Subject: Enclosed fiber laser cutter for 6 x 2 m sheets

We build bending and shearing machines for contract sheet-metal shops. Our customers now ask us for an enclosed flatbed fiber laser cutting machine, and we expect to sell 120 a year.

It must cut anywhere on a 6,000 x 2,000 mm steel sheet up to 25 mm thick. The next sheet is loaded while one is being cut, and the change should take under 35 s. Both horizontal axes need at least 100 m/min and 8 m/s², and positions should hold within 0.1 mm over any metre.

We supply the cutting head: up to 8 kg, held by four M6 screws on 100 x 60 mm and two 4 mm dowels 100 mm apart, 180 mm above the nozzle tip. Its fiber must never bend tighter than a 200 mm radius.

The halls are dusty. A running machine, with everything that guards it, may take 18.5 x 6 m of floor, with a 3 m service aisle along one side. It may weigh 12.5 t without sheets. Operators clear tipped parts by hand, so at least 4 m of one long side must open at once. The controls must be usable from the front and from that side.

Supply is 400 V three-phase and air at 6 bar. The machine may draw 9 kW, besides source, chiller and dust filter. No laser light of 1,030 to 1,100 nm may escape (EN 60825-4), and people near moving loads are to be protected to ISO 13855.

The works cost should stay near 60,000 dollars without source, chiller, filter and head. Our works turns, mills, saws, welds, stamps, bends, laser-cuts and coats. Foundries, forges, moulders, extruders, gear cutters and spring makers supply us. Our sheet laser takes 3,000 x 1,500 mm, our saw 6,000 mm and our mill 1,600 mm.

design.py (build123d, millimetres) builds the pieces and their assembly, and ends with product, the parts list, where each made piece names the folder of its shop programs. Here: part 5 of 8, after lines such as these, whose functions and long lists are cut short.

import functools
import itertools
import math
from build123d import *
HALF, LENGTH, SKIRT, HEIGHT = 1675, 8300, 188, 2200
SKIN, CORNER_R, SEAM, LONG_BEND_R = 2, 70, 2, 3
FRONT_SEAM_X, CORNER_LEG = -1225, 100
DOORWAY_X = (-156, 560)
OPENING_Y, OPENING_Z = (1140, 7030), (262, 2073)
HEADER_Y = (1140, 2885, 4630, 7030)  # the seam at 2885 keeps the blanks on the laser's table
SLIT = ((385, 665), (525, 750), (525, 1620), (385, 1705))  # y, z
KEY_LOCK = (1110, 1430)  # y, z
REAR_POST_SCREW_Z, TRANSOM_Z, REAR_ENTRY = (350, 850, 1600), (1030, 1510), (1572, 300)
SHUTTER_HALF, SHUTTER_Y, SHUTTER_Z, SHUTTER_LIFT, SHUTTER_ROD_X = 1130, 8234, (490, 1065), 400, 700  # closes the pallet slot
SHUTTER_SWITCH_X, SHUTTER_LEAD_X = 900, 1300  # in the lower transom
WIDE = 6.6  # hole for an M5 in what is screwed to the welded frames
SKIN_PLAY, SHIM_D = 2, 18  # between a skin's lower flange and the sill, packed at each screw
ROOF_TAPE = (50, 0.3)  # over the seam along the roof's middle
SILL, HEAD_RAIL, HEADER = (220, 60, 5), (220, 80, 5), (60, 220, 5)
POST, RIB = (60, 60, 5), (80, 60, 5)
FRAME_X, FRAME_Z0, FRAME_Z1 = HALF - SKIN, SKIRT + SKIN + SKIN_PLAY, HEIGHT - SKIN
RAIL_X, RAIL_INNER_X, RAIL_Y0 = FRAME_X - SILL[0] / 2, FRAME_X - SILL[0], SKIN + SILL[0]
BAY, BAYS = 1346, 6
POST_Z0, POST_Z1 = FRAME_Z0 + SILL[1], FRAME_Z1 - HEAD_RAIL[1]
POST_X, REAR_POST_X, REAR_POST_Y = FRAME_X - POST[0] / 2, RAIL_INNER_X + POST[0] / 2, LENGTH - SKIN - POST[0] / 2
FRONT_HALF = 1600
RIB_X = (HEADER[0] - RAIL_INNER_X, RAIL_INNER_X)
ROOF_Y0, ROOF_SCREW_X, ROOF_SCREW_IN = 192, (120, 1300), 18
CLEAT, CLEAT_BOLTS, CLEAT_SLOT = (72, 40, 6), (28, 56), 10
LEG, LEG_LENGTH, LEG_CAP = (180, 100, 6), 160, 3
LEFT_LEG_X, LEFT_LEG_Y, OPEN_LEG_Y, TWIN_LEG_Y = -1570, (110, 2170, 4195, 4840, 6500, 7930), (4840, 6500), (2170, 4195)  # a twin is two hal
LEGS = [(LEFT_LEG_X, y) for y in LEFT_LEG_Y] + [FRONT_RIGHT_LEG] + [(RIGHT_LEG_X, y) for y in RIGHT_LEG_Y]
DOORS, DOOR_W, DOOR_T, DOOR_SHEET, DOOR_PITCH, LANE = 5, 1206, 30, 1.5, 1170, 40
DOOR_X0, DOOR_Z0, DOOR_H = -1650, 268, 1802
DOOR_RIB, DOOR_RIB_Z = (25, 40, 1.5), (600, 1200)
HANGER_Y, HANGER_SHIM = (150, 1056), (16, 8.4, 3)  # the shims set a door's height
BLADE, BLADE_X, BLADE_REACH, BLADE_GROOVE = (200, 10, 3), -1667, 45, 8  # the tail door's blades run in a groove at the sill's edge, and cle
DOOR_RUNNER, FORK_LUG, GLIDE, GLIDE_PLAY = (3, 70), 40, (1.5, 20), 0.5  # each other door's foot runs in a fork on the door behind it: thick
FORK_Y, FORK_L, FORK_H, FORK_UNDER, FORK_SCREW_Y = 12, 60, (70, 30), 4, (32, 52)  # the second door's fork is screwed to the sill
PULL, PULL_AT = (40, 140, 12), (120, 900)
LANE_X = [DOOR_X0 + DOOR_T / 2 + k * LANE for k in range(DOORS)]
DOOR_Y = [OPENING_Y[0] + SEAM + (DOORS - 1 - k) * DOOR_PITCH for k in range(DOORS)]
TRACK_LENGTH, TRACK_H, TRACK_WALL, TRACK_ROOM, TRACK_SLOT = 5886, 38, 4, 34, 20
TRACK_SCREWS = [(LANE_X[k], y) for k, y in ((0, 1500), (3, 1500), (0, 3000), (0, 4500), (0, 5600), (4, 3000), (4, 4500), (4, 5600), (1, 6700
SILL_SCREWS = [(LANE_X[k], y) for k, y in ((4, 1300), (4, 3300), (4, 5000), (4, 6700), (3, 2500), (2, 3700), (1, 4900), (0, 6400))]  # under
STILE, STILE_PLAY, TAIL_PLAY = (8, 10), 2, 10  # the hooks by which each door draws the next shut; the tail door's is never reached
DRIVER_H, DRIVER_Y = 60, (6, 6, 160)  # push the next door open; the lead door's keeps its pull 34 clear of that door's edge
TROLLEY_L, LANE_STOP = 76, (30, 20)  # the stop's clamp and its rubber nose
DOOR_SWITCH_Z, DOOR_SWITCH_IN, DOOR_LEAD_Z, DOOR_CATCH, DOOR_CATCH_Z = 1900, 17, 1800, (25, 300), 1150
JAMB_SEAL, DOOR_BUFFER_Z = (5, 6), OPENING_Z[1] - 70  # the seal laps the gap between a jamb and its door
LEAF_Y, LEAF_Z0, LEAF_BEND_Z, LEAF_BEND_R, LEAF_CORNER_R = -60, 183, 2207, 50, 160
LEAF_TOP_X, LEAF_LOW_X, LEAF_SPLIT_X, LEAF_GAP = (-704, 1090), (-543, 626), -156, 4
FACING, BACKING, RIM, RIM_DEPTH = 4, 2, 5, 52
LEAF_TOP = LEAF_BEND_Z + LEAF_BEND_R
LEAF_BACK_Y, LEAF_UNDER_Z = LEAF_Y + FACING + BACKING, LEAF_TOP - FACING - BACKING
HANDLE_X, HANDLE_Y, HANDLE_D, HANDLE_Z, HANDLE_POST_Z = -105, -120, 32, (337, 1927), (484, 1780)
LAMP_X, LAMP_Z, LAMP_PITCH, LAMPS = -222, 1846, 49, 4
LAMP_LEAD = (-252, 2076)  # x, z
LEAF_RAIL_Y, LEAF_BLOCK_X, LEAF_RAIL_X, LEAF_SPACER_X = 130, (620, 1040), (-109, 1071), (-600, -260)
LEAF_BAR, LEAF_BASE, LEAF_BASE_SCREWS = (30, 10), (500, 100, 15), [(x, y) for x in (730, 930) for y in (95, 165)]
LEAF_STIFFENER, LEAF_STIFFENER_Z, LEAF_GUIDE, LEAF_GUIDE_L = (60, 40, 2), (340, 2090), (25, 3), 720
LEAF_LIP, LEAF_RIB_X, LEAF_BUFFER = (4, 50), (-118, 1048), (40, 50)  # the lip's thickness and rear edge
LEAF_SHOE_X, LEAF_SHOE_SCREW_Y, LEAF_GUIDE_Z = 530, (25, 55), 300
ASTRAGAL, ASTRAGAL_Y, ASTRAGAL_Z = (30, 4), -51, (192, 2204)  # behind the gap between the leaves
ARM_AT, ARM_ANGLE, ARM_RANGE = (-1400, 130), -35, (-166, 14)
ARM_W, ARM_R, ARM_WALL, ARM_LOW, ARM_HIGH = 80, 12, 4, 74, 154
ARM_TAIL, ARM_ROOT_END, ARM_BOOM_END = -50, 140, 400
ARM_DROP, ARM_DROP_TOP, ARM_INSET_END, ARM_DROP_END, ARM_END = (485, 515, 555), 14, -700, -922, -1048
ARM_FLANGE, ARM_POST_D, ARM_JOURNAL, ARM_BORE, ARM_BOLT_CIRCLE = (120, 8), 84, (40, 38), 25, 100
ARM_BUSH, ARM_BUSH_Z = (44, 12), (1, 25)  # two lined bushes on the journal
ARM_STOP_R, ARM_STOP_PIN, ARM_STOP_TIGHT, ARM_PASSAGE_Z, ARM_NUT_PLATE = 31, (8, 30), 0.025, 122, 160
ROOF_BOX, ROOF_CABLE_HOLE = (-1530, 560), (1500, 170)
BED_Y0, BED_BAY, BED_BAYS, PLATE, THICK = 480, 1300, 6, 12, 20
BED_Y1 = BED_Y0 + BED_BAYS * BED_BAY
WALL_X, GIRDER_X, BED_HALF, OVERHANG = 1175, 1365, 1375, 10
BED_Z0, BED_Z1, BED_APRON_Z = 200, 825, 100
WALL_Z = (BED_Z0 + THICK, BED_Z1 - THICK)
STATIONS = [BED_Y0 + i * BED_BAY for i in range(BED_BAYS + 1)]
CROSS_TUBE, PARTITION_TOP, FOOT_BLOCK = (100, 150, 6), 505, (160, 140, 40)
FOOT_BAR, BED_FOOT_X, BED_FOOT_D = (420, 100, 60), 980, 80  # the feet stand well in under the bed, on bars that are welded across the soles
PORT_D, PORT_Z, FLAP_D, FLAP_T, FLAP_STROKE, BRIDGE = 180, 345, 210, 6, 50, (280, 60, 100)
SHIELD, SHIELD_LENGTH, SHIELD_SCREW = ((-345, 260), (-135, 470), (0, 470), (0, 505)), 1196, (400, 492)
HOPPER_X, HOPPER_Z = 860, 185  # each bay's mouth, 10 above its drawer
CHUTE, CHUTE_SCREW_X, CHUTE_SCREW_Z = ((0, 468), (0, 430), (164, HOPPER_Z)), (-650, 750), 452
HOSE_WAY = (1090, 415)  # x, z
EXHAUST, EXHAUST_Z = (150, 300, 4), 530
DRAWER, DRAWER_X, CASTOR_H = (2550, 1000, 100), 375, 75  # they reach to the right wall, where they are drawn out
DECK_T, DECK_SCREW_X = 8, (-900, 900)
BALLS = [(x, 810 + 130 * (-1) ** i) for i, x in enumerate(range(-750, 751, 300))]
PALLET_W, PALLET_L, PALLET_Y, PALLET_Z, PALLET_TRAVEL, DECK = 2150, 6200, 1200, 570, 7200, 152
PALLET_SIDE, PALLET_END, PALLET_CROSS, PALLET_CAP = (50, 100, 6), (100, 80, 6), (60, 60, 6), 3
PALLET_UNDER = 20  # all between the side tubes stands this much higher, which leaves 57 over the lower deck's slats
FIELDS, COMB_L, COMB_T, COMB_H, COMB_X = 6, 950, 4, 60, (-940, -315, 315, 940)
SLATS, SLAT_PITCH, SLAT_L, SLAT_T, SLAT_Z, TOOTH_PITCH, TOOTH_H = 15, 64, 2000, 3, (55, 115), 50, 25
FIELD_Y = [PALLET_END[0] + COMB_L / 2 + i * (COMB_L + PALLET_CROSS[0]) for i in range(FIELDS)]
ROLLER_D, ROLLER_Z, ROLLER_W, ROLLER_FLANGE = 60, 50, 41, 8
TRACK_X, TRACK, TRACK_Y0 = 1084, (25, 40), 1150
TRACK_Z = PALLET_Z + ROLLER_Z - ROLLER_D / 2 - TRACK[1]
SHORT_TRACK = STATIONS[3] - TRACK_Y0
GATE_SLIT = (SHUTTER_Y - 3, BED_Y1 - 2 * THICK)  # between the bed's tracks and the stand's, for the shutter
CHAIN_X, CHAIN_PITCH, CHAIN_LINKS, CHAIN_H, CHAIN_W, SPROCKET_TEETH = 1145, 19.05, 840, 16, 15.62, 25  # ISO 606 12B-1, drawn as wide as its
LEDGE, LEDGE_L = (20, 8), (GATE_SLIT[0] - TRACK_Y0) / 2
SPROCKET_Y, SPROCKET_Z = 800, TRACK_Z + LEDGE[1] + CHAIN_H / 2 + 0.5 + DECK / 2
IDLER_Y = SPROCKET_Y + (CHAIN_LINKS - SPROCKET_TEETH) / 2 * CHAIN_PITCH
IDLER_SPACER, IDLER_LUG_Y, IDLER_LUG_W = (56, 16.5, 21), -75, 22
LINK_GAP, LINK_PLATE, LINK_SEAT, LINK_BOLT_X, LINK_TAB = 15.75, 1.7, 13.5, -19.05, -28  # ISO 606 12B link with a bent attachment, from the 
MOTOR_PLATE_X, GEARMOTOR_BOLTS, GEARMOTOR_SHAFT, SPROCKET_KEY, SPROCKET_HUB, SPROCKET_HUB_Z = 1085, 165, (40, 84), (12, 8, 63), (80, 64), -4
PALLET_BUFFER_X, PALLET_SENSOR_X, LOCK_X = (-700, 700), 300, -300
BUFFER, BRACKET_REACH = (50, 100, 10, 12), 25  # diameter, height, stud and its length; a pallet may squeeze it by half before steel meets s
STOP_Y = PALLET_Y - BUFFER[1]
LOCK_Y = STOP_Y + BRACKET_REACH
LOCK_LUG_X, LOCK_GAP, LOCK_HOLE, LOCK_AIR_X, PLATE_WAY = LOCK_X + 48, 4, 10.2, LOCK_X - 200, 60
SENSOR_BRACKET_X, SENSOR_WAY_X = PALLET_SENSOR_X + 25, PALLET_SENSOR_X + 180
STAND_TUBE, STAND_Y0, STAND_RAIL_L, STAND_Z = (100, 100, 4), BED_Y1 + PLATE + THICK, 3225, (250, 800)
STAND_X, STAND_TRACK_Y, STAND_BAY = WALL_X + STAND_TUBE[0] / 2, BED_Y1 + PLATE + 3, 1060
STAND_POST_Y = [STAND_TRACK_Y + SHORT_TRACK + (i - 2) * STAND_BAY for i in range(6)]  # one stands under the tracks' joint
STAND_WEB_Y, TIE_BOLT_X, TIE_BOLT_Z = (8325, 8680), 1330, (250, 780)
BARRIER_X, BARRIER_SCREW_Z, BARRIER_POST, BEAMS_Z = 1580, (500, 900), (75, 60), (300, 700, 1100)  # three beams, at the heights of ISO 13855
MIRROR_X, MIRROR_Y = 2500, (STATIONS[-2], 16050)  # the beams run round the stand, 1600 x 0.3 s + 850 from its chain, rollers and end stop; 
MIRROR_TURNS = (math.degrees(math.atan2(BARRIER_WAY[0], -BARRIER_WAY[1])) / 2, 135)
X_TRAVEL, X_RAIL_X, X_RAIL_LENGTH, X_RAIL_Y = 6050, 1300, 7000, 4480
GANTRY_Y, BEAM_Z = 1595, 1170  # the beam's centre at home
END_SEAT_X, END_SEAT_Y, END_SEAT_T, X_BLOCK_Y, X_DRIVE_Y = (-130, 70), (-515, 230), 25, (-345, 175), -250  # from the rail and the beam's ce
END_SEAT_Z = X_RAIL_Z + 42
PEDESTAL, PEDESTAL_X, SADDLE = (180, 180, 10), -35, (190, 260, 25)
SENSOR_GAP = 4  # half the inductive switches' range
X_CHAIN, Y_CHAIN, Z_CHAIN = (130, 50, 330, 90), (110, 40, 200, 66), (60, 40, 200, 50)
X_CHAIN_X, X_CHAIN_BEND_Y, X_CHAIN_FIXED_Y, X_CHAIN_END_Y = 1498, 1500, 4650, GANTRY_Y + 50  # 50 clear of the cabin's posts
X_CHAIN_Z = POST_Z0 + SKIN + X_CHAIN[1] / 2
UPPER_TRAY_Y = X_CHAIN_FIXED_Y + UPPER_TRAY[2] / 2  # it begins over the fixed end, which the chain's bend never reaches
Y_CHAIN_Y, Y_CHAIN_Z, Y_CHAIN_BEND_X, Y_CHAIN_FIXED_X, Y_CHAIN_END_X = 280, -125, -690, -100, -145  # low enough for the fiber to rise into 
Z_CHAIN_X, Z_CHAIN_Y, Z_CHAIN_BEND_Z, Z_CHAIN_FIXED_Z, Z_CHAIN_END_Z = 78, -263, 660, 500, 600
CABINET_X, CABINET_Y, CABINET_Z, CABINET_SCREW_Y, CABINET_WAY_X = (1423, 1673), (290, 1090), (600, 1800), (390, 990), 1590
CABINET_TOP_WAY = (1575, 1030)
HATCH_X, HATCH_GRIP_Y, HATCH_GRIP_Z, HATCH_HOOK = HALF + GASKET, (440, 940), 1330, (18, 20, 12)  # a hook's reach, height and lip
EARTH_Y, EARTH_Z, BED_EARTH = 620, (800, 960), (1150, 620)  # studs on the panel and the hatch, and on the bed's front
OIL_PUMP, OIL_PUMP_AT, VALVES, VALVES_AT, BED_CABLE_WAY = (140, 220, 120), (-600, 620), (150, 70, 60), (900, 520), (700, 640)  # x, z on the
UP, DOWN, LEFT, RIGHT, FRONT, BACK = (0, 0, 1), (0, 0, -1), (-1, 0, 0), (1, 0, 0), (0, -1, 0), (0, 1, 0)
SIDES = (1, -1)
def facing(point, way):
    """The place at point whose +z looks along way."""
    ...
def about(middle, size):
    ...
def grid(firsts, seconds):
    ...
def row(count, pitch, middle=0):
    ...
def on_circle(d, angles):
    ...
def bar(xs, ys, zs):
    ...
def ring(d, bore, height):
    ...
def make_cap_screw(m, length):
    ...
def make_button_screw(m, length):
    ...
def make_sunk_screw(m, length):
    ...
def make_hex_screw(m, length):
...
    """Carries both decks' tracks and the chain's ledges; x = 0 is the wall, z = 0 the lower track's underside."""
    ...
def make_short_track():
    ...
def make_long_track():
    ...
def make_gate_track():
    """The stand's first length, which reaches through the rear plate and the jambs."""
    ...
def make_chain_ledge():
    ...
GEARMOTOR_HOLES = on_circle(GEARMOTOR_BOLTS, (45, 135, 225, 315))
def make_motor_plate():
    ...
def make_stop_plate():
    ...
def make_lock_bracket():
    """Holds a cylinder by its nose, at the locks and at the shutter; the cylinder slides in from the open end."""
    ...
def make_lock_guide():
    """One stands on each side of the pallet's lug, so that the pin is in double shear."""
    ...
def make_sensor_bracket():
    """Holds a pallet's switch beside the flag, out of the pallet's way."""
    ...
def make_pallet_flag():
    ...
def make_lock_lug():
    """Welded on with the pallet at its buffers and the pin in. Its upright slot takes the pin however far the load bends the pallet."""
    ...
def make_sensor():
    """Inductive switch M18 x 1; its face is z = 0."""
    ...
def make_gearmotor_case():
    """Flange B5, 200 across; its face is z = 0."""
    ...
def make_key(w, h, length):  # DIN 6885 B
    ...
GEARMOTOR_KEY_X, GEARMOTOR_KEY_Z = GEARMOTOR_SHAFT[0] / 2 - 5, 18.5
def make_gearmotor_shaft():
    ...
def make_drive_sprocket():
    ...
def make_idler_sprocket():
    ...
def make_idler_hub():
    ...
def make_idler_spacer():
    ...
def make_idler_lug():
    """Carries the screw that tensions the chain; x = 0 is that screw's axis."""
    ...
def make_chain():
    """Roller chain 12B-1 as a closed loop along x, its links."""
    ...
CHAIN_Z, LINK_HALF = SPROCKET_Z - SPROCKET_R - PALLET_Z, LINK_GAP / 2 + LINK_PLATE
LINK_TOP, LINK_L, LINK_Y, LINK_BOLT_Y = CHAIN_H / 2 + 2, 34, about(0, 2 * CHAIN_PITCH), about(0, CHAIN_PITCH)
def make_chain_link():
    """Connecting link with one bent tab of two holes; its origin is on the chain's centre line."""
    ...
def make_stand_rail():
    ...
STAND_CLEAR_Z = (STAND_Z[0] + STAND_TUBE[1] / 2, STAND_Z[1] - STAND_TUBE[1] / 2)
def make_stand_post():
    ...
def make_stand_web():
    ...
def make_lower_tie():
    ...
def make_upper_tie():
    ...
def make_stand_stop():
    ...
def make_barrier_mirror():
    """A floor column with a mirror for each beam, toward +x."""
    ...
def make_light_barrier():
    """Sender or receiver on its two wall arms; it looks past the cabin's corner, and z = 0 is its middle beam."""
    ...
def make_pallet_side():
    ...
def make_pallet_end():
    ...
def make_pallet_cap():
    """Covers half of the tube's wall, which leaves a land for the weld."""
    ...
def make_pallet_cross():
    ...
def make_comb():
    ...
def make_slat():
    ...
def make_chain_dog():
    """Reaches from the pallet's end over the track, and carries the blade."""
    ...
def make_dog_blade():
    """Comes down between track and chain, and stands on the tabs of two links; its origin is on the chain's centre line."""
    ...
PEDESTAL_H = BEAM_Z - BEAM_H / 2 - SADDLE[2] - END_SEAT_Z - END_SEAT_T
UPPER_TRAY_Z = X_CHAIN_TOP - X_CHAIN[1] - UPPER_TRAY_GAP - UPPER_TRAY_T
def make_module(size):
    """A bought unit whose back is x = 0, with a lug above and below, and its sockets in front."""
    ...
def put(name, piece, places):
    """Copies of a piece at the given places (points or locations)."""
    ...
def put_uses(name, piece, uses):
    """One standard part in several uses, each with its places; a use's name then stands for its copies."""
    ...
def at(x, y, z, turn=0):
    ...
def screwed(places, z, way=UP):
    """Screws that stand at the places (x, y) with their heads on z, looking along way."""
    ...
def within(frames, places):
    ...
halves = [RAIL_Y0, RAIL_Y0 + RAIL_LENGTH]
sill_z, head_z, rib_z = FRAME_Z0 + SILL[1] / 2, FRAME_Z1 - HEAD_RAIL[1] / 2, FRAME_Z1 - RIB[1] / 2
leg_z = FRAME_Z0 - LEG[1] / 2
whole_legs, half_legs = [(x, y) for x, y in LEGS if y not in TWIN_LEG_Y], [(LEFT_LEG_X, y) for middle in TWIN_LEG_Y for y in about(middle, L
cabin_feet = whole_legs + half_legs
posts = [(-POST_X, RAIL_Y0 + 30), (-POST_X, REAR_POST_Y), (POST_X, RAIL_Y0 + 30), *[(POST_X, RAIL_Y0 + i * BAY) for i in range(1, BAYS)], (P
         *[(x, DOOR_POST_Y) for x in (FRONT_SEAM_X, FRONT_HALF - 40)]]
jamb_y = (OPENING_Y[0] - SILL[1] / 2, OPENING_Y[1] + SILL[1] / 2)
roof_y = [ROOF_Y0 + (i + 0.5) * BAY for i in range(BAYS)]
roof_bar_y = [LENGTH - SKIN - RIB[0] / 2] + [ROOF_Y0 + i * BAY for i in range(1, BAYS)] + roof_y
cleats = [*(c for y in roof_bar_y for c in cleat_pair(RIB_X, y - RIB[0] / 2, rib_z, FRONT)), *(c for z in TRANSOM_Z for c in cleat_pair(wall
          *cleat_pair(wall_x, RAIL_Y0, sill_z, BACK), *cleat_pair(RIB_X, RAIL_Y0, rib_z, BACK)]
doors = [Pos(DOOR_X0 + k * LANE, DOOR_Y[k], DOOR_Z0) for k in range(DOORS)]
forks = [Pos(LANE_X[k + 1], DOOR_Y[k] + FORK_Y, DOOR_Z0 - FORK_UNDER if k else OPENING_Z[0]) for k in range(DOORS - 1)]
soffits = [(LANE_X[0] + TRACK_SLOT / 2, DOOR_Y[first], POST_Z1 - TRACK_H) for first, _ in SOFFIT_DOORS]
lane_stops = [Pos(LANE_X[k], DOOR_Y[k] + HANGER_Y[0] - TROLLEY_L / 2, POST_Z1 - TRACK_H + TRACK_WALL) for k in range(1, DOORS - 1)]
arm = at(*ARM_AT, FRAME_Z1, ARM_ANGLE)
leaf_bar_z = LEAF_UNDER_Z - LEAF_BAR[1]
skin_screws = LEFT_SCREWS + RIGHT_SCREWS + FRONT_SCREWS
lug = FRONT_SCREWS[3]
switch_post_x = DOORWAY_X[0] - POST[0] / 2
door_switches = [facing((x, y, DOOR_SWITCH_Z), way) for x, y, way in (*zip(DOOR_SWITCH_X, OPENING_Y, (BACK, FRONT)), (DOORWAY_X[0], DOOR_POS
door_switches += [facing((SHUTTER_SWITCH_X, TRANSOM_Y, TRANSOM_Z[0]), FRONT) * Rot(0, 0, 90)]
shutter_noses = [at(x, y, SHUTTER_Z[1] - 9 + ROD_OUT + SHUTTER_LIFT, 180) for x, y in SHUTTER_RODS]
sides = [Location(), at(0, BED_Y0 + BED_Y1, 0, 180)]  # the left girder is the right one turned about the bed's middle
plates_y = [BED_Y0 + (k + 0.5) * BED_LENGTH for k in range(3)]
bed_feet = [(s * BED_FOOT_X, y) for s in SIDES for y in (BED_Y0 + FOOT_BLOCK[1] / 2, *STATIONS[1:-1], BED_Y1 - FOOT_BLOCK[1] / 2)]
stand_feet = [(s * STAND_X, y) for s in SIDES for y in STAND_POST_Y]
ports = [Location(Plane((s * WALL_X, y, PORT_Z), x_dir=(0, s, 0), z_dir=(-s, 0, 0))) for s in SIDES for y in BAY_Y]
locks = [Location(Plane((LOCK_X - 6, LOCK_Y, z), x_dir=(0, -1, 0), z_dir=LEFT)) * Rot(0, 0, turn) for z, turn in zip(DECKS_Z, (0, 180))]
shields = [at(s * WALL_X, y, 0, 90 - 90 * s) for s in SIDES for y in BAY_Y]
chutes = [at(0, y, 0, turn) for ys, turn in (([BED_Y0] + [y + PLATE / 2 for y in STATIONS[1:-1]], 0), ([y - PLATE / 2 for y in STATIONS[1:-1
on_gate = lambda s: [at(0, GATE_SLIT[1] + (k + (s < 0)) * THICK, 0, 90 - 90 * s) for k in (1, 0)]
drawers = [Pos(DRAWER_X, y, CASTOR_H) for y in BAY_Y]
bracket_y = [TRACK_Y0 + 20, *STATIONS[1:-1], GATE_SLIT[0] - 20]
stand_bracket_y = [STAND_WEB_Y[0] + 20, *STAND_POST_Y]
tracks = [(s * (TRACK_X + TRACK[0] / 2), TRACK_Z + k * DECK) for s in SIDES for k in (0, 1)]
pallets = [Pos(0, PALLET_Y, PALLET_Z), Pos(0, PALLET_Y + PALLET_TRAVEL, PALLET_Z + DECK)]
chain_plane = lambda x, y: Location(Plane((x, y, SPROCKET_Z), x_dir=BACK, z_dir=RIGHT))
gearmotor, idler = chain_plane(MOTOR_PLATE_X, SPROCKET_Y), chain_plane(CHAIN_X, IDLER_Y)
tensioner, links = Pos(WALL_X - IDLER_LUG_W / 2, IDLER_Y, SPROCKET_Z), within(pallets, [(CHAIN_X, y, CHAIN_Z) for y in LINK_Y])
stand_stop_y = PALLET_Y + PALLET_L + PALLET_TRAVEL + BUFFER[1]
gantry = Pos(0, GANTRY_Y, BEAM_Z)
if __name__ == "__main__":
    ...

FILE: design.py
    drag_chains = [at(X_CHAIN_X, X_CHAIN_BEND_Y, X_CHAIN_Z + X_CHAIN[2], 90), gantry * Pos(Y_CHAIN_BEND_X, Y_CHAIN_Y, Y_CHAIN_Z + Y_CHAIN[2]),
                   gantry * Location(Plane((Z_CHAIN_X, Z_CHAIN_Y + Z_CHAIN[2], Z_CHAIN_BEND_Z), x_dir=DOWN, z_dir=BACK))]
    upper_tray = Pos(X_CHAIN_X, UPPER_TRAY_Y, UPPER_TRAY_Z)
    bed_face = BED_Y0 - PLATE
    earth_studs = [facing((BED_EARTH[0], bed_face, BED_EARTH[1]), FRONT), facing((X_RAIL_X + PEDESTAL_X, GANTRY_Y + PEDESTAL[1] / 2, END_SEAT_Z + END_SEAT_T + PEDESTAL_H / 2), BACK) * Rot(0, 0, 90),
                   facing((POST_X, EARTH_Y, CABINET_Z[0] - POST[1]), DOWN), *[facing((x, EARTH_Y, z), LEFT) for x, z in zip((FRAME_X, HATCH_X), EARTH_Z)]]
    assembly = Compound(children=[
        *put("Left sill front", make_left_sill_front(), [(-RAIL_X, halves[0], sill_z)]),  # Left sill front
        *put("Left sill rear", make_left_sill_rear(), [(-RAIL_X, halves[1], sill_z)]),  # Left sill rear
        *put("Right sill", make_right_sill(), [(RAIL_X, y, sill_z) for y in halves]),  # Right sill
        *put("Front sill", make_front_sill(), [(-FRONT_HALF, SKIN + SILL[0] / 2, sill_z)]),  # Front sill
        *put("Left head front", make_left_head_front(), [(-RAIL_X, halves[0], head_z)]),  # Left head front
        *put("Left head rear", make_left_head_rear(), [(-RAIL_X, halves[1], head_z)]),  # Left head rear
        *put("Right head", make_right_head(), [(RAIL_X, y, head_z) for y in halves]),  # Right head
        *put("Front head", make_front_head(), [(-FRONT_HALF, SKIN + SILL[0] / 2, head_z)]),  # Front head
        *put("Nut plate", make_nut_plate(), [(*ARM_AT, FRAME_Z1 - HEAD_RAIL[2])]),  # Nut plate
        *put("Header beam", make_header_beam(), [(HEADER[0] / 2 - RAIL_INNER_X, y, FRAME_Z1 - HEADER[1] / 2) for y in halves]),  # Header beam
        *put("Rear head", make_rear_head(), [(RIB_X[0], roof_bar_y[0], rib_z)]),  # Rear head

        *put("Roof rib", make_roof_rib(), [(RIB_X[0], y, rib_z) for y in roof_bar_y[1:BAYS]]),  # Roof rib
        *put("Roof purlin", make_roof_purlin(), [(RIB_X[0], y, rib_z) for y in roof_y]),  # Roof purlin
        *put("Cabin post", make_cabin_post(), [(x, y, POST_Z0) for x, y in posts]),  # Cabin post
        *put("Rear post", make_rear_post(), [(s * REAR_POST_X, REAR_POST_Y, POST_Z0) for s in SIDES]),  # Rear post
        *put("Front jamb", make_front_jamb(), [(-RAIL_X, jamb_y[0], POST_Z0)]),  # Front jamb
        *put("Rear jamb", make_rear_jamb(), [(-RAIL_X, jamb_y[1], POST_Z0)]),  # Rear jamb
        *put("Switch post", make_switch_post(), [(switch_post_x, DOOR_POST_Y, POST_Z0)]),  # Switch post
        *put("Buffer post", make_buffer_post(), [(DOORWAY_X[1] + POST[0] / 2, DOOR_POST_Y, POST_Z0)]),  # Buffer post
        *put("Lower transom", make_lower_transom(), [(-RAIL_INNER_X, REAR_POST_Y, TRANSOM_Z[0])]),  # Lower transom
        *put("Transom", make_transom(), [(-RAIL_INNER_X, REAR_POST_Y, TRANSOM_Z[1])]),  # Transom
        *put("Frame cleat", make_frame_cleat(), cleats),  # Frame cleat
        *put("Cleat screw", make_cap_screw(8, 16), within([c * Pos(-CLEAT_SLOT, 0, 0) for c in cleats[:2]] + cleats[2:], [(u, 0, CLEAT[2]) for u in CLEAT_BOLTS])),  # Cleat screw
        *put("Corner former", make_corner_former(), [Pos(s * (FRONT_HALF + 68), 7, z + 2.5 * s) * Rot(0, 90 + 90 * s, 0) for s in SIDES for z in (FRAME_Z0 + 5.5, FRAME_Z1 - 5.5)]),  # Corner former
        *put("Leg", make_leg(), [(x, y - LEG_LENGTH / 2, leg_z) for x, y in whole_legs]),  # Leg
        *put("Half leg", make_half_leg(), [(x, y - LEG_LENGTH / 4, leg_z) for x, y in half_legs]),  # Half leg
        *put("Leg cap", make_tube_plug(LEG), [at(x, y + s * LEG_LENGTH / 2, leg_z, 90 + 90 * s) for s in SIDES for x, y in LEGS if y not in OPEN_LEG_Y]),  # Leg cap
        *put("Cabin foot", make_foot(16, 60, 135), [(x, y, 0) for x, y in cabin_feet]),  # Cabin foot
        *put("Cabin foot nut", make_nut(16), screwed(cabin_feet, FRAME_Z0 - LEG[1], DOWN) + screwed(cabin_feet, FRAME_Z0 - LEG[1] + LEG[2])),  # Cabin foot nut
        *put("Left corner", make_left_corner(), [(-HALF, 0, 0)]),  # Left corner
        *put("Right corner", make_right_corner(), [(HALF, 0, 0)]),  # Right corner
        *put("Front panel", make_front_panel(), [at(DOORWAY_X[0], 0, 0, 90)]),  # Front panel
        *put("Slit panel", make_slit_panel(), [(-HALF, CORNER_LEG, 0)]),  # Slit panel
        *put("Slit pane", make_slit_pane(), [(-FRAME_X, (SLIT[0][0] + SLIT[1][0]) / 2, (SLIT[0][1] + SLIT[3][1]) / 2)]),  # Slit pane
        *put("Key switch", make_key_switch(), [facing((-HALF, *KEY_LOCK), LEFT)]),  # Key switch
        *put("Cable bush", make_cable_bush(12, SKIN), [facing((LAMP_LEAD[0], 0, LAMP_LEAD[1]), FRONT)]),  # Cable bush
        *put("Tube bush", make_cable_bush(20, POST[2]), screwed([ROOF_CABLE_HOLE], FRAME_Z1) + screwed([ROOF_CABLE_HOLE], POST_Z1, DOWN)
             + [facing((-RAIL_INNER_X, y, DOOR_LEAD_Z), RIGHT) for y in jamb_y] + [facing((switch_post_x, SKIN + POST[1], DOOR_LEAD_Z), BACK), facing((SHUTTER_LEAD_X, TRANSOM_Y, TRANSOM_Z[0]), FRONT)]),  # Tube bush
        *put("Sheet bush", make_cable_bush(PLATE_WAY, SKIN), [facing((REAR_ENTRY[0], LENGTH, REAR_ENTRY[1]), BACK), (*CABINET_TOP_WAY, CABINET_Z[1])]),  # Sheet bush
        *put("Rear side panel", make_rear_side_panel(), [(-HALF, OPENING_Y[1], 0)]),  # Rear side panel
        *put("Header skin short", make_header_skin_short(), [(-HALF, y, 0) for y in HEADER_Y[:2]]),  # Header skin short
        *put("Header skin long", make_header_skin_long(), [(-HALF, HEADER_Y[2], 0)]),  # Header skin long
        *put("Sill skin front", make_sill_skin_front(), [(-HALF, HEADER_Y[0], 0)]),  # Sill skin front
        *put("Sill skin middle", make_sill_skin_middle(), [(-HALF, HEADER_Y[1], 0)]),  # Sill skin middle
        *put("Sill skin rear", make_sill_skin_rear(), [(-HALF, HEADER_Y[2], 0)]),  # Sill skin rear
        *put("Right panel", make_right_panel(), [at(HALF, RAIL_Y0 + (i + 1) * BAY - SEAM / 2, 0, 180) for i in range(1, BAYS)]),  # Right panel
        *put("Roof panel", make_roof_panel(), [at(0, y, FRAME_Z1, turn) for turn, y in grid((0, 180), roof_y) if (turn, y) != (180, roof_y[0])]),  # Roof panel
        *put("Roof panel notched", make_roof_panel_notched(), [at(0, roof_y[0], FRAME_Z1, 180)]),  # Roof panel notched
        *put("Rear entry panel", make_rear_entry_panel(), [(0, LENGTH - SKIN / 2, 0)]),  # Rear entry panel
        *put("Rear corner panel", make_rear_corner_panel(), [at(0, LENGTH - SKIN / 2, 0, 180)]),  # Rear corner panel
        *put("Rear middle panel", make_rear_middle_panel(), [(0, LENGTH - SKIN / 2, 0)]),  # Rear middle panel
        *put("Shutter bracket", make_lock_bracket(), [Location(Plane(p.position - (0, 0, 6), x_dir=UP, z_dir=RIGHT)) for p in shutter_noses]),  # Shutter bracket
        *put("Shutter barrel", make_cylinder_barrel(SHUTTER_LIFT, True), shutter_noses),  # Shutter barrel
        *put("Shutter rod", make_cylinder_rod(SHUTTER_LIFT), shutter_noses),  # Shutter rod
        *put("Shutter", make_shutter(), [(0, 0, 0)]),  # Shutter
        *put("Shutter nut", make_rod_nut(), screwed(SHUTTER_RODS, SHUTTER_Z[1]) + screwed(SHUTTER_RODS, SHUTTER_Z[1] - SKIN, DOWN)),  # Shutter nut
        *put("Shutter guide", make_shutter_guide(), [Pos(0, TRANSOM_Y, TRANSOM_Z[0]) * Rot(0, 90 - 90 * s, 0) for s in SIDES]),  # Shutter guide
        *put("Shutter guide screw", make_cap_screw(5, 20), [facing((s * x, TRANSOM_Y - SHUTTER_GUIDE[2], TRANSOM_Z[0]), FRONT) for s in SIDES for x in SHUTTER_GUIDE_SCREW_X]),  # Shutter guide screw
        *put("Low skin screw", make_button_screw(5, 10), screwed([p for p in skin_screws if p != lug], SKIRT, DOWN)),  # Low skin screw
        *put("Skin shim", ring(SHIM_D, WIDE, SKIN_PLAY), screwed(skin_screws, FRAME_Z0, DOWN)),  # Skin shim
        *put("Roof tape", bar(about(0, ROOF_TAPE[0]), (0, BAYS * BAY), (0, ROOF_TAPE[1])), [(0, ROOF_Y0, HEIGHT)]),  # Roof tape
        *put_uses("Skin screw", make_button_screw(5, 8), {
            "Top skin screw": screwed(skin_screws, HEIGHT),
            "Roof screw": screwed([(x, y + s * (BAY / 2 - ROOF_SCREW_IN)) for x, y in grid(ROOF_HOLES_X, roof_y) for s in SIDES], HEIGHT),
            "Rear screw": [facing((s * x, LENGTH, z), BACK) for s in SIDES for x, z in REAR_SCREWS]}),  # Skin screw
        *put("Seam cover", make_seam_cover(), [at(0, LENGTH + SKIN / 2, 0, turn) for turn in (0, 180)]),  # Seam cover
        *put("Seam screw", make_button_screw(5, 10), [facing((s * x, LENGTH + SKIN, z), BACK) for s in SIDES for x, z in SEAM_SCREWS]),  # Seam screw
        *put("Roof box", make_roof_box(), [(*ROOF_BOX, FRAME_Z1)]),  # Roof box
        *put("Roof box screw", make_button_screw(5, 10), screwed(ROOF_BOX_SCREWS, FRAME_Z1 + 4)),  # Roof box screw
        *put("Door track", make_door_track(), [(LANE_X[2], OPENING_Y[0] + SEAM, POST_Z1)]),  # Door track
        *put("Track screw", make_button_screw(5, 10), screwed(TRACK_SCREWS, POST_Z1 - TRACK_WALL, DOWN)),  # Track screw
        *put("Front soffit", make_front_soffit(), soffits[:1]),  # Front soffit
        *put("Rear soffit", make_rear_soffit(), soffits[1:]),  # Rear soffit
        *put("Door sill", make_door_sill(), [(-RAIL_X, OPENING_Y[0] + SEAM, OPENING_Z[0])]),  # Door sill
        *put("Sill screw", make_sunk_screw(5, 16), screwed(SILL_SCREWS, OPENING_Z[0])),  # Sill screw
        *put("Tail door", make_tail_door(), doors[:1]),  # Tail door
        *put("Side door", make_side_door(), doors[1:-1]),  # Side door
        *put("Lead door", make_lead_door(), doors[-1:]),  # Lead door
        *put("Door pull", make_door_pull(), within(doors[-1:], [(0, *PULL_AT)])),  # Door pull
        *put("Door rib", make_door_rib(), within(doors, [(DOOR_SHEET + DOOR_RIB[0] / 2, 10, z) for z in DOOR_RIB_Z])),  # Door rib
        *put("Door blade", make_door_blade(), [(BLADE_X, DOOR_Y[0] + y, DOOR_Z0) for y in HANGER_Y]),  # Door blade
        *put("Door runner", make_door_runner(), within(doors[1:], [(DOOR_T, 0, DOOR_SHEET)])),  # Door runner
        *put("Fork lug", make_fork_lug(), within(doors[1:-1], [(DOOR_T, FORK_Y, DOOR_SHEET + DOOR_RUNNER[1])])),  # Fork lug
        *put("Door fork", make_door_fork(), forks),  # Door fork
        *put("Door glide", bar(about(0, GLIDE[0]), (0, FORK_L), (-GLIDE[1], 0)), within(forks, [(s * (FORK_HALF - SKIN - GLIDE[0] / 2), 0, FORK_H[1]) for s in SIDES])),  # Door glide
        *put("Fork screw", make_button_screw(4, 10), screwed(FORK_SCREWS, OPENING_Z[0] + SKIN)),  # Fork screw
        *put("Door stile", make_door_stile(), within(doors[:-1], [(DOOR_T, 0, 0)])),  # Door stile
        *put("Door hook", make_door_hook(), [doors[k] * Pos(-STILE[0], DOOR_PITCH + STILE[1] + (STILE_PLAY if k > 1 else TAIL_PLAY), 0) for k in range(1, DOORS)]),  # Door hook
        *put("Door driver", make_door_driver(), [door * Pos(-STILE[0], y, 0) for door, y in zip(doors[2:], DRIVER_Y)]),  # Door driver
        *put("Trolley", make_trolley(), within(doors, [(DOOR_T / 2, y, DOOR_H) for y in HANGER_Y])),  # Trolley
        *put("Hanger shim", ring(*HANGER_SHIM), within(doors, [(DOOR_T / 2, y, DOOR_H) for y in HANGER_Y])),  # Hanger shim
        *put("Hanger screw", make_cap_screw(8, 20), within(doors, screwed(grid([DOOR_T / 2], HANGER_Y), DOOR_H - DOOR_SHEET, DOWN))),  # Hanger screw
        *put("Lane stop", make_lane_stop(), lane_stops),  # Lane stop
        *put("Lane stop screw", make_set_screw(8, 30), within(lane_stops, [facing((0, -LANE_STOP[1] - LANE_STOP[0] / 2, 0), DOWN)])),  # Lane stop screw
        *put("Door buffer", make_door_buffer(), [(LANE_X[2], y, DOOR_BUFFER_Z) for y in (OPENING_Y[0], OPENING_Y[1] - SEAM)]),  # Door buffer
        *put("Jamb seal", bar((0, JAMB_SEAL[0]), (0, JAMB_SEAL[1]), (OPENING_Z[0], DOOR_BUFFER_Z)), [(LANE_X[k] + (LANE - JAMB_SEAL[0]) / 2, y, 0) for k, y in ((-2, OPENING_Y[0]), (0, OPENING_Y[1] - JAMB_SEAL[1]))]),  # Jamb seal
        *put("Door catch", make_door_catch(), [(x - 3, y + s * SEAM / 2, DOOR_CATCH_Z) for x, y, s in zip(DOOR_SWITCH_X, OPENING_Y, SIDES)] + [at(DOORWAY_X[0] + SEAM / 2, DOOR_POST_Y, DOOR_CATCH_Z, 90)]),  # Door catch
        *put("Door switch", make_door_switch(), door_switches),  # Door switch
        *put("Door magnet", make_door_magnet(), [switch * facing((0, 0, SEAM + t), DOWN) for switch, t in zip(door_switches, (DOOR_SHEET, DOOR_SHEET, LEAF_LIP[0], SKIN))]),  # Door magnet
        *put("Fixed facing", make_fixed_facing(), [(0, 0, 0)]),  # Fixed facing
        *put("Fixed backing", make_fixed_backing(), [(0, 0, 0)]),  # Fixed backing
        *put("Fixed rim", make_fixed_rim(), [(0, LEAF_Y, 0)]),  # Fixed rim
        *put("Leaf cheek", make_leaf_cheek(), [(leaf_edge(0, RIM)[0][0] - RIM, LEAF_Y, LEAF_BEND_Z)]),  # Leaf cheek
        *put("Leaf lug", make_leaf_lug(), [(*lug, LEAF_Z0)]),  # Leaf lug
        *put("Lug screw", make_button_screw(5, 16), screwed([lug], LEAF_Z0, DOWN)),  # Lug screw
        *put("Leaf spacer", make_leaf_spacer(), [(x, LEAF_RAIL_Y, FRAME_Z1) for x in LEAF_SPACER_X]),  # Leaf spacer
        *put("Spacer screw", make_button_screw(5, 60), screwed(grid(LEAF_SPACER_X, [LEAF_RAIL_Y]), LEAF_TOP - FACING)),  # Spacer screw
        *put("Lamp strip", make_lamp_strip(), [(LAMP_X, LEAF_BACK_Y, LAMP_Z)]),  # Lamp strip
        *put("Sliding facing", make_sliding_facing(), [(0, 0, 0)]),  # Sliding facing
        *put("Sliding backing", make_sliding_backing(), [(0, 0, 0)]),  # Sliding backing
        *put("Sliding rim", make_sliding_rim(), [(0, LEAF_Y, 0)]),  # Sliding rim
        *put("Window pane", make_window_pane(), [(0, LEAF_Y, 0)]),  # Window pane
        *put("Leaf stiffener", make_leaf_stiffener(), [(LEAF_STIFFENER_X, LEAF_BACK_Y + LEAF_STIFFENER[1] / 2, LEAF_STIFFENER_Z[0])]),  # Leaf stiffener
        *put("Leaf lip", make_leaf_lip(), [(LEAF_EDGE_X, 0, 0)]),  # Leaf lip
        *put("Leaf rib", make_leaf_rib(), [(x, 0, 0) for x in LEAF_RIB_X]),  # Leaf rib
        *put("Leaf astragal", make_leaf_astragal(), [(LEAF_EDGE_X, ASTRAGAL_Y, 0)]),  # Leaf astragal
        *put("Leaf hanger", make_leaf_hanger(), [LEAF_ROLLER_AT]),  # Leaf hanger
        *put("Leaf roller", make_leaf_roller(), [facing(LEAF_ROLLER_AT, BACK)]),  # Leaf roller
        *put("Leaf guide", make_leaf_guide(), [Pos(LEAF_SPLIT_X + 6, LEAF_BACK_Y + LEAF_GUIDE[0], LEAF_GUIDE_Z) * Rot(180, 0, 0)]),  # Leaf guide
        *put("Leaf shoe", make_leaf_shoe(), [(LEAF_SHOE_X, 0, POST_Z0)]),  # Leaf shoe
        *put("Shoe screw", make_cap_screw(5, 20), screwed(grid([LEAF_SHOE_X], LEAF_SHOE_SCREW_Y), POST_Z0 + 15)),  # Shoe screw
        *put("Leaf bar", make_leaf_bar(), [(LEAF_RAIL_MIDDLE, LEAF_RAIL_Y, leaf_bar_z)]),  # Leaf bar
        *put("Leaf rail", make_guide_rail(15, LEAF_RAIL_LENGTH), [Pos(LEAF_RAIL_MIDDLE, LEAF_RAIL_Y, leaf_bar_z) * Rot(180, 0, 0)]),  # Leaf rail
        *put("Leaf rail screw", make_cap_screw(4, 16), screwed([(LEAF_RAIL_MIDDLE + x, LEAF_RAIL_Y) for x in guide_holes(15, LEAF_RAIL_LENGTH)], leaf_bar_z - guide_seat(15), DOWN)),  # Leaf rail screw
        *put("Leaf buffer", make_leaf_buffer(), [facing((DOORWAY_X[1], DOOR_POST_Y, DOOR_CATCH_Z), LEFT)]),  # Leaf buffer
        *put("Leaf buffer screw", make_button_screw(5, 16), [facing((DOORWAY_X[1] - 10, DOOR_POST_Y, DOOR_CATCH_Z), LEFT)]),  # Leaf buffer screw
        *put("Leaf block", make_guide_block(15), [Pos(x, LEAF_RAIL_Y, leaf_bar_z) * Rot(180, 0, 0) for x in LEAF_BLOCK_X]),  # Leaf block
        *put("Leaf block screw", make_cap_screw(4, 12), screwed([(x + u, LEAF_RAIL_Y + v) for x in LEAF_BLOCK_X for u, v in runner_holes(15)], FRAME_Z1 + 7, DOWN)),  # Leaf block screw
        *put("Leaf base", make_leaf_base(), [(sum(LEAF_BLOCK_X) / 2, LEAF_RAIL_Y, FRAME_Z1)]),  # Leaf base
        *put("Leaf base screw", make_cap_screw(8, 16), screwed(LEAF_BASE_SCREWS, FRAME_Z1 - HEAD_RAIL[2], DOWN)),  # Leaf base screw
        *put("Handle", make_handle(), [(HANDLE_X, HANDLE_Y, HANDLE_Z[0])]),  # Handle
        *put("Handle post", make_handle_post(), [facing((HANDLE_X, LEAF_Y + FACING, z), FRONT) for z in HANDLE_POST_Z]),  # Handle post
        *put("Handle screw", make_cap_screw(8, 70), [facing((HANDLE_X, LEAF_BACK_Y + LEAF_STIFFENER[2], z), BACK) for z in HANDLE_POST_Z]),  # Handle screw
        *put("Arm post", make_arm_post(), [(*ARM_AT, FRAME_Z1)]),  # Arm post
        *put("Arm post screw", make_cap_screw(8, 25), screwed(ARM_BOLTS, FRAME_Z1 + ARM_FLANGE[1])),  # Arm post screw
        *put("Friction ring", make_friction_ring(), [(*ARM_AT, FRAME_Z1 + ARM_LOW - FRICTION_RING[1])]),  # Friction ring
        *put("Arm root", make_arm_root(), [arm]),  # Arm root
        *put("Arm bush", ring(ARM_BUSH[0] + 0.06, ARM_JOURNAL[0], ARM_BUSH[1]), within([arm], [(0, 0, ARM_LOW + z) for z in ARM_BUSH_Z])),  # Arm bush
        *put("Arm stop pin", make_dowel(ARM_STOP_PIN[0] + ARM_STOP_TIGHT, ARM_STOP_PIN[1]), [arm * Pos(*on_circle(2 * ARM_STOP_R, [ARM_STOP_ANGLE])[0], ARM_LOW - 8)]),  # Arm stop pin
        *put("Arm brake screw", make_set_screw(8, 20), [arm * facing((0, (ARM_JOURNAL[0] - ARM_PLAY) / 2 - ARM_GROOVE[1] + 20, ARM_BRAKE_Z), BACK)]),  # Arm brake screw
        *put("Arm boom", make_arm_boom(), [arm * Pos(ARM_ROOT_END, 0, (ARM_LOW + ARM_HIGH) / 2)]),  # Arm boom
        *put("Arm elbow", make_arm_elbow(), [arm]),  # Arm elbow
        *put("Arm drop", make_arm_drop(), [arm * Pos(ARM_DROP[1], 0, 0)]),  # Arm drop
        *put("Arm inset", make_arm_inset(), [arm * at(ARM_DROP[1], 0, 0, 180)]),  # Arm inset
        *put("Inset screw", make_sunk_screw(4, 35), [arm * facing((ARM_DROP[0], y, z), LEFT) for y, z in ARM_INSET_SCREWS]),  # Inset screw
        *put("Arm sleeve", make_arm_sleeve(), [arm * at(ARM_DROP[1], 0, 0, 180)]),  # Arm sleeve
        *put("Arm knuckle", make_arm_knuckle(), [arm]),  # Arm knuckle
        *put("Console clevis", make_console_clevis(), [arm * Pos(ARM_NOSE_X, 0, ARM_BRACKET_Z)]),  # Console clevis
        *put("Clevis screw", make_cap_screw(6, 16), [arm * facing((ARM_NOSE_X + 3, y, ARM_BRACKET_Z - 10), RIGHT) for y in about(0, 22)]),  # Clevis screw
        *put("Tilt stop screw", make_cap_screw(8, 25), [arm * facing((ARM_DROP[2] + 13, 0, ARM_DROP_END - 16), RIGHT)]),  # Tilt stop screw
        *put("Bed sole", make_bed_sole(), [(s * GIRDER_MIDDLE, y, BED_Z0 + THICK / 2) for s in SIDES for y in plates_y]),  # Bed sole

        *put("Inner wall", make_inner_wall(), within(sides, [(WALL_X, y, 0) for y in plates_y])),  # Inner wall
        *put("Girder rib", make_girder_rib(), [(s * GIRDER_MIDDLE, y, 0) for s in SIDES for y in STATIONS[1:-1]]),  # Girder rib
        *put("Outer wall", make_outer_wall(), within(sides, [(GIRDER_X - PLATE, y, 0) for y in plates_y])),  # Outer wall
        *put("Bed top front", make_bed_top_front(), [Pos(s * GIRDER_MIDDLE, plates_y[0], BED_Z1 - THICK / 2) * Rot(0, 90 - 90 * s, 0) for s in SIDES]),  # Bed top front
        *put("Bed top middle", make_bed_top_middle(), [Pos(s * GIRDER_MIDDLE, plates_y[1], BED_Z1 - THICK / 2) * Rot(0, 90 - 90 * s, 0) for s in SIDES]),  # Bed top middle
        *put("Bed top rear", make_bed_top_rear(), [Pos(s * GIRDER_MIDDLE, plates_y[2], BED_Z1 - THICK / 2) * Rot(0, 90 - 90 * s, 0) for s in SIDES]),  # Bed top rear
        *put("Cross tube", make_cross_tube(), [(-WALL_X, y, WALL_Z[0] + CROSS_TUBE[1] / 2) for y in STATIONS[1:-1] + STAND_POST_Y]),  # Cross tube
        *put("Partition", make_partition(), [(0, y, 0) for y in STATIONS[1:-1]]),  # Partition
        *put("Bed front", make_bed_front(), [(0, bed_face, 0)]),  # Bed front
        *put("Bed rear", make_bed_rear(), [(0, BED_Y1, 0)]),  # Bed rear
        *put("Chain jamb", make_chain_jamb(), on_gate(1)),  # Chain jamb
        *put("Gate jamb", make_gate_jamb(), on_gate(-1)),  # Gate jamb
        *put("Exhaust collar", make_exhaust_collar(), [(s * GIRDER_MIDDLE, BED_Y1 + PLATE, EXHAUST_Z) for s in SIDES]),  # Exhaust collar
        *put("Foot bar", make_foot_bar(), [at(x, y, BED_Z0, 180 * (x < 0)) for x, y in bed_feet]),  # Foot bar
        *put("Foot block", make_foot_block(), [(x, y, BED_Z0) for x, y in stand_feet]),  # Foot block
        *put("Bed foot", make_foot(24, BED_FOOT_D, BED_Z0 - 8), [(x, y, 0) for x, y in bed_feet + stand_feet]),  # Bed foot
        *put("Bed foot nut", make_nut(24), screwed(bed_feet, BED_Z0 - FOOT_BAR[2], DOWN) + screwed(stand_feet, BED_Z0 - FOOT_BLOCK[2], DOWN)),  # Bed foot nut
        *put("Flap bridge", make_flap_bridge(), ports),  # Flap bridge
        *put("Flap", make_flap(), ports),  # Flap
        *put("Cylinder barrel", make_cylinder_barrel(FLAP_STROKE), within(ports, [Pos(0, 0, BRIDGE[2]) * Rot(0, 0, 180)])),  # Cylinder barrel
        *put("Lock barrel", make_cylinder_barrel(FLAP_STROKE, True), locks),  # Lock barrel
        *put("Cylinder rod", make_cylinder_rod(FLAP_STROKE), within(ports, [(0, 0, BRIDGE[2])])),  # Cylinder rod
        *put("Lock rod", make_lock_rod(), within(locks, [(0, 0, FLAP_STROKE)])),  # Lock rod
        *put("Flap nut", make_rod_nut(), within(ports, [(0, 0, FLAP_T)])),  # Flap nut
        *put("Nose nut", hexagon_nut(*NOSE_NUT), within([p * Pos(0, 0, BRIDGE[2]) for p in ports] + locks + shutter_noses, [facing((0, 0, -6), DOWN)])),  # Nose nut
        *put("Shield", make_shield(), shields),  # Shield
        *put("Shield screw", make_button_screw(8, 16), within(shields, [facing((-3, s * SHIELD_SCREW[0], SHIELD_SCREW[1]), LEFT) for s in SIDES])),  # Shield screw
        *put("Duct floor", make_duct_floor(), within(sides, [(0, y, 0) for y in plates_y])),  # Duct floor
        *put("Chute", make_chute(), chutes),  # Chute
        *put("Chute screw", make_button_screw(8, 12), within(chutes, [facing((x, 3, CHUTE_SCREW_Z), BACK) for x in CHUTE_SCREW_X])),  # Chute screw
        *put("Drawer", make_drawer(), drawers),  # Drawer
        *put("Drawer wall", make_drawer_wall(), within(drawers, [(HOPPER_X - DRAWER_X, 0, 0)])),  # Drawer wall
        *put("Drawer guide", make_drawer_guide(), [(0, y, BED_Z0 - FOOT_BLOCK[2]) for y in STATIONS[1:-1]]),  # Drawer guide
        *put("Drawer stop", make_drawer_stop(), [(0, y, BED_Z0 - FOOT_BLOCK[2]) for y in STATIONS[1:-1]]),  # Drawer stop
        *put("Castor", make_castor(), within(drawers, [(x, y, 0) for x, y in grid(about(0, DRAWER[0] - 200), about(0, DRAWER[1] - 120))])),  # Castor
        *put("Front deck", make_front_deck(), [(0, 0, BED_Z1)]),  # Front deck
        *put("Deck screw", make_button_screw(6, 16), screwed(DECK_SCREWS, BED_Z1 + DECK_T)),  # Deck screw
        *put("Ball transfer", make_ball_transfer(), screwed(BALLS, BED_Z1 + DECK_T)),  # Ball transfer
        *put("Oil pump", make_module(OIL_PUMP), [at(OIL_PUMP_AT[0], bed_face, OIL_PUMP_AT[1], -90)]),  # Oil pump
        *put("Valve terminal", make_module(VALVES), [at(s * VALVES_AT[0], bed_face, VALVES_AT[1], -90) for s in SIDES]),  # Valve terminal
        *put("Bed module screw", make_button_screw(5, 12), [facing((x, bed_face - 3, z + dz), FRONT) for size, (x, z) in BED_MODULES for dz in module_holes(size)]),  # Bed module screw
        *put("Plate bush", make_cable_bush(PLATE_WAY, PLATE), [facing((x, bed_face, z), FRONT) for x, z in (HOSE_WAY, (-HOSE_WAY[0], HOSE_WAY[1]), BED_CABLE_WAY)] + [facing((x, STOP_PLATE_Y, sum(DECKS_Z) / 2), FRONT) for x in (LOCK_AIR_X, SENSOR_WAY_X)]),  # Plate bush
        *put("Track bracket", make_track_bracket(), [at(s * WALL_X, y - s * PLATE / 2, TRACK_Z, 90 - 90 * s) for ys in (bracket_y, stand_bracket_y) for s in SIDES for y in ys]),  # Track bracket
        *put("Short track", make_short_track(), [(x, y, z) for y in (TRACK_Y0, STAND_TRACK_Y + SHORT_TRACK) for x, z in tracks]),  # Short track
        *put("Long track", make_long_track(), [(x, STATIONS[3], z) for x, z in tracks]),  # Long track
        *put("Gate track", make_gate_track(), [(x, GATE_SLIT[1], z) for x, z in tracks]),  # Gate track
        *put("Chain ledge", make_chain_ledge(), [(CHAIN_X, y, TRACK_Z + k * DECK) for y in (TRACK_Y0, TRACK_Y0 + LEDGE_L) for k in (0, 1)]),  # Chain ledge
        *put("Motor plate", make_motor_plate(), [(MOTOR_PLATE_X, SPROCKET_Y, SPROCKET_Z)]),  # Motor plate
        *put("Stop plate", make_stop_plate(), [(0, STOP_PLATE_Y, 0)]),  # Stop plate
        *put("Lock bracket", make_lock_bracket(), [(LOCK_X - 6, LOCK_Y, z) for z in DECKS_Z]),  # Lock bracket
        *put("Lock guide", make_lock_guide(), [(LOCK_LUG_X + s * (PLATE + LOCK_GAP), LOCK_Y, z) for s in SIDES for z in DECKS_Z]),  # Lock guide
        *put("Sensor bracket", make_sensor_bracket(), [(SENSOR_BRACKET_X, LOCK_Y, z) for z in DECKS_Z]),  # Sensor bracket
        *put("Pallet buffer", make_buffer(*BUFFER), [facing((x, y, z), way) for y, way in ((STOP_Y, BACK), (stand_stop_y, FRONT)) for x, z in grid(PALLET_BUFFER_X, DECKS_Z)]),  # Pallet buffer
        *put("Pallet sensor", make_sensor(), [facing((PALLET_SENSOR_X, LOCK_Y, z), LEFT) for z in DECKS_Z]),  # Pallet sensor
        *put("Gearmotor case", make_gearmotor_case(), [gearmotor * Rot(0, 0, -90)]),  # Gearmotor case
        *put("Gearmotor shaft", make_gearmotor_shaft(), [gearmotor]),  # Gearmotor shaft
        *put("Gearmotor screw", make_cap_screw(10, 25), within([gearmotor], screwed(GEARMOTOR_HOLES, -12, DOWN))),  # Gearmotor screw
        *put("Sprocket key", make_key(*SPROCKET_KEY), [gearmotor * Pos(GEARMOTOR_KEY_X, 0, GEARMOTOR_KEY_Z)]),  # Sprocket key
        *put("Drive sprocket", make_drive_sprocket(), [chain_plane(CHAIN_X, SPROCKET_Y)]),  # Drive sprocket
        *put("Sprocket set screw", make_set_screw(6, 20), [chain_plane(CHAIN_X, SPROCKET_Y) * facing((0, SPROCKET_HUB[0] / 2, -18), BACK)]),  # Sprocket set screw
        *put("Idler sprocket", make_idler_sprocket(), [idler]),  # Idler sprocket
        *put("Idler hub", make_idler_hub(), [idler]),  # Idler hub
        *put("Idler spacer", make_idler_spacer(), [idler * Pos(0, 0, WALL_X - CHAIN_X - IDLER_SPACER[2])]),  # Idler spacer
        *put("Idler bolt", make_hex_screw(16, 80), [idler * facing((0, 0, -9), DOWN)]),  # Idler bolt
        *put("Idler nut", make_nut(16), [idler * Pos(0, 0, WALL_X + PLATE - CHAIN_X)]),  # Idler nut
        *put("Idler lug", make_idler_lug(), [tensioner * Pos(0, IDLER_LUG_Y, 0)]),  # Idler lug
        *put("Tension screw", make_hex_screw(12, 100), [tensioner * facing((0, -IDLER_SPACER[0] / 2 - 100, 0), FRONT)]),  # Tension screw
        *put("Tension nut", make_nut(12), [tensioner * facing((0, IDLER_LUG_Y - THICK / 2, 0), FRONT)]),  # Tension nut
        *put("Chain", make_chain(), [chain_plane(CHAIN_X, SPROCKET_Y)]),  # Chain
        *put("Stand rail", make_stand_rail(), [(s * STAND_X, STAND_Y0 + k * STAND_RAIL_L, z) for z in STAND_Z for k in (0, 1) for s in SIDES]),  # Stand rail
        *put("Stand post", make_stand_post(), [(s * STAND_X, y, STAND_CLEAR_Z[0]) for s in SIDES for y in STAND_POST_Y]),  # Stand post
        *put("Stand web", make_stand_web(), [(s * (WALL_X + PLATE / 2), IDLER_Y, SPROCKET_Z) for s in SIDES]),  # Stand web
        *put("Lower tie", make_lower_tie(), [at(s * WALL_X, STAND_Y0 - THICK / 2, STAND_Z[0], 90 - 90 * s) for s in SIDES]),  # Lower tie
        *put("Upper tie", make_upper_tie(), [at(s * WALL_X, STAND_Y0 - THICK / 2, STAND_Z[1], 90 - 90 * s) for s in SIDES]),  # Upper tie
        *put("Tie bolt", make_cap_screw(12, 35), [facing((s * TIE_BOLT_X, STAND_Y0, z), BACK) for s in SIDES for z in TIE_BOLT_Z]),  # Tie bolt
        *put("Stand stop", make_stand_stop(), [(0, stand_stop_y, 0)]),  # Stand stop
        *put("Stand cap", make_tube_plug(STAND_TUBE), [at(x, STAND_Y0 + 2 * STAND_RAIL_L, z, 180) for x, z in grid(about(0, 2 * STAND_X), STAND_Z)]),  # Stand cap
        *put("Barrier mirror", make_barrier_mirror(), [at(s * MIRROR_X, y, 0, 90 + s * turn) for s in SIDES for y, turn in zip(MIRROR_Y, MIRROR_TURNS)]),  # Barrier mirror
        *put("Light barrier", make_light_barrier(), [Pos(s * BARRIER_X, LENGTH, BEAMS_Z[1]) * Rot(0, 90 - 90 * s, 0) for s in SIDES]),  # Light barrier
        *put("Barrier screw", make_button_screw(6, 10), [facing((s * BARRIER_X, LENGTH - SKIN, z), FRONT) for s in SIDES for z in BARRIER_SCREW_Z]),  # Barrier screw
        *put("Pallet side", make_pallet_side(), within(pallets, [(s * (PALLET_W - PALLET_SIDE[0]) / 2, PALLET_END[0], PALLET_SIDE[1] / 2) for s in SIDES])),  # Pallet side
        *put("Pallet end", make_pallet_end(), within(pallets, [(PALLET_CAP - PALLET_W / 2, y, PALLET_UNDER + PALLET_END[1] / 2) for y in about(PALLET_L / 2, PALLET_L - PALLET_END[0])])),  # Pallet end
        *put("Pallet cap", make_pallet_cap(), within(pallets, [(x, y, PALLET_UNDER + PALLET_END[1] / 2) for y in about(PALLET_L / 2, PALLET_L - PALLET_END[0]) for x in about(0, PALLET_W - PALLET_CAP)])),  # Pallet cap
        *put("Pallet cross", make_pallet_cross(), within(pallets, [(PALLET_SIDE[0] - PALLET_W / 2, y + (COMB_L + PALLET_CROSS[0]) / 2, PALLET_UNDER + PALLET_CROSS[1] / 2) for y in FIELD_Y[:-1]])),  # Pallet cross
        *put("Comb", make_comb(), within(pallets, [(x, y, PALLET_UNDER) for y, x in grid(FIELD_Y, COMB_X)])),  # Comb
        *put("Slat", make_slat(), within(pallets, [(0, y, SLAT_Z[0]) for middle in FIELD_Y for y in row(SLATS, SLAT_PITCH, middle)])),  # Slat
        *put("Chain dog", make_chain_dog(), within(pallets, [(0, -THICK, 0)])),  # Chain dog
        *put("Dog blade", make_dog_blade(), within(pallets, [(CHAIN_X, 0, CHAIN_Z)])),  # Dog blade
        *put("Chain link", make_chain_link(), links),  # Chain link
        *put("Link bolt", make_cap_screw(6, 12), within(links, screwed(grid([LINK_BOLT_X], LINK_BOLT_Y), LINK_SEAT - LINK_PLATE, DOWN))),  # Link bolt
        *put("Lock lug", make_lock_lug(), within(pallets, [(LOCK_LUG_X, LOCK_Y - PALLET_Y, ROLLER_Z)])),  # Lock lug
        *put("Pallet flag", make_pallet_flag(), within(pallets, [(PALLET_SENSOR_X - SENSOR_GAP - PLATE, LOCK_Y - PALLET_Y, ROLLER_Z)])),  # Pallet flag
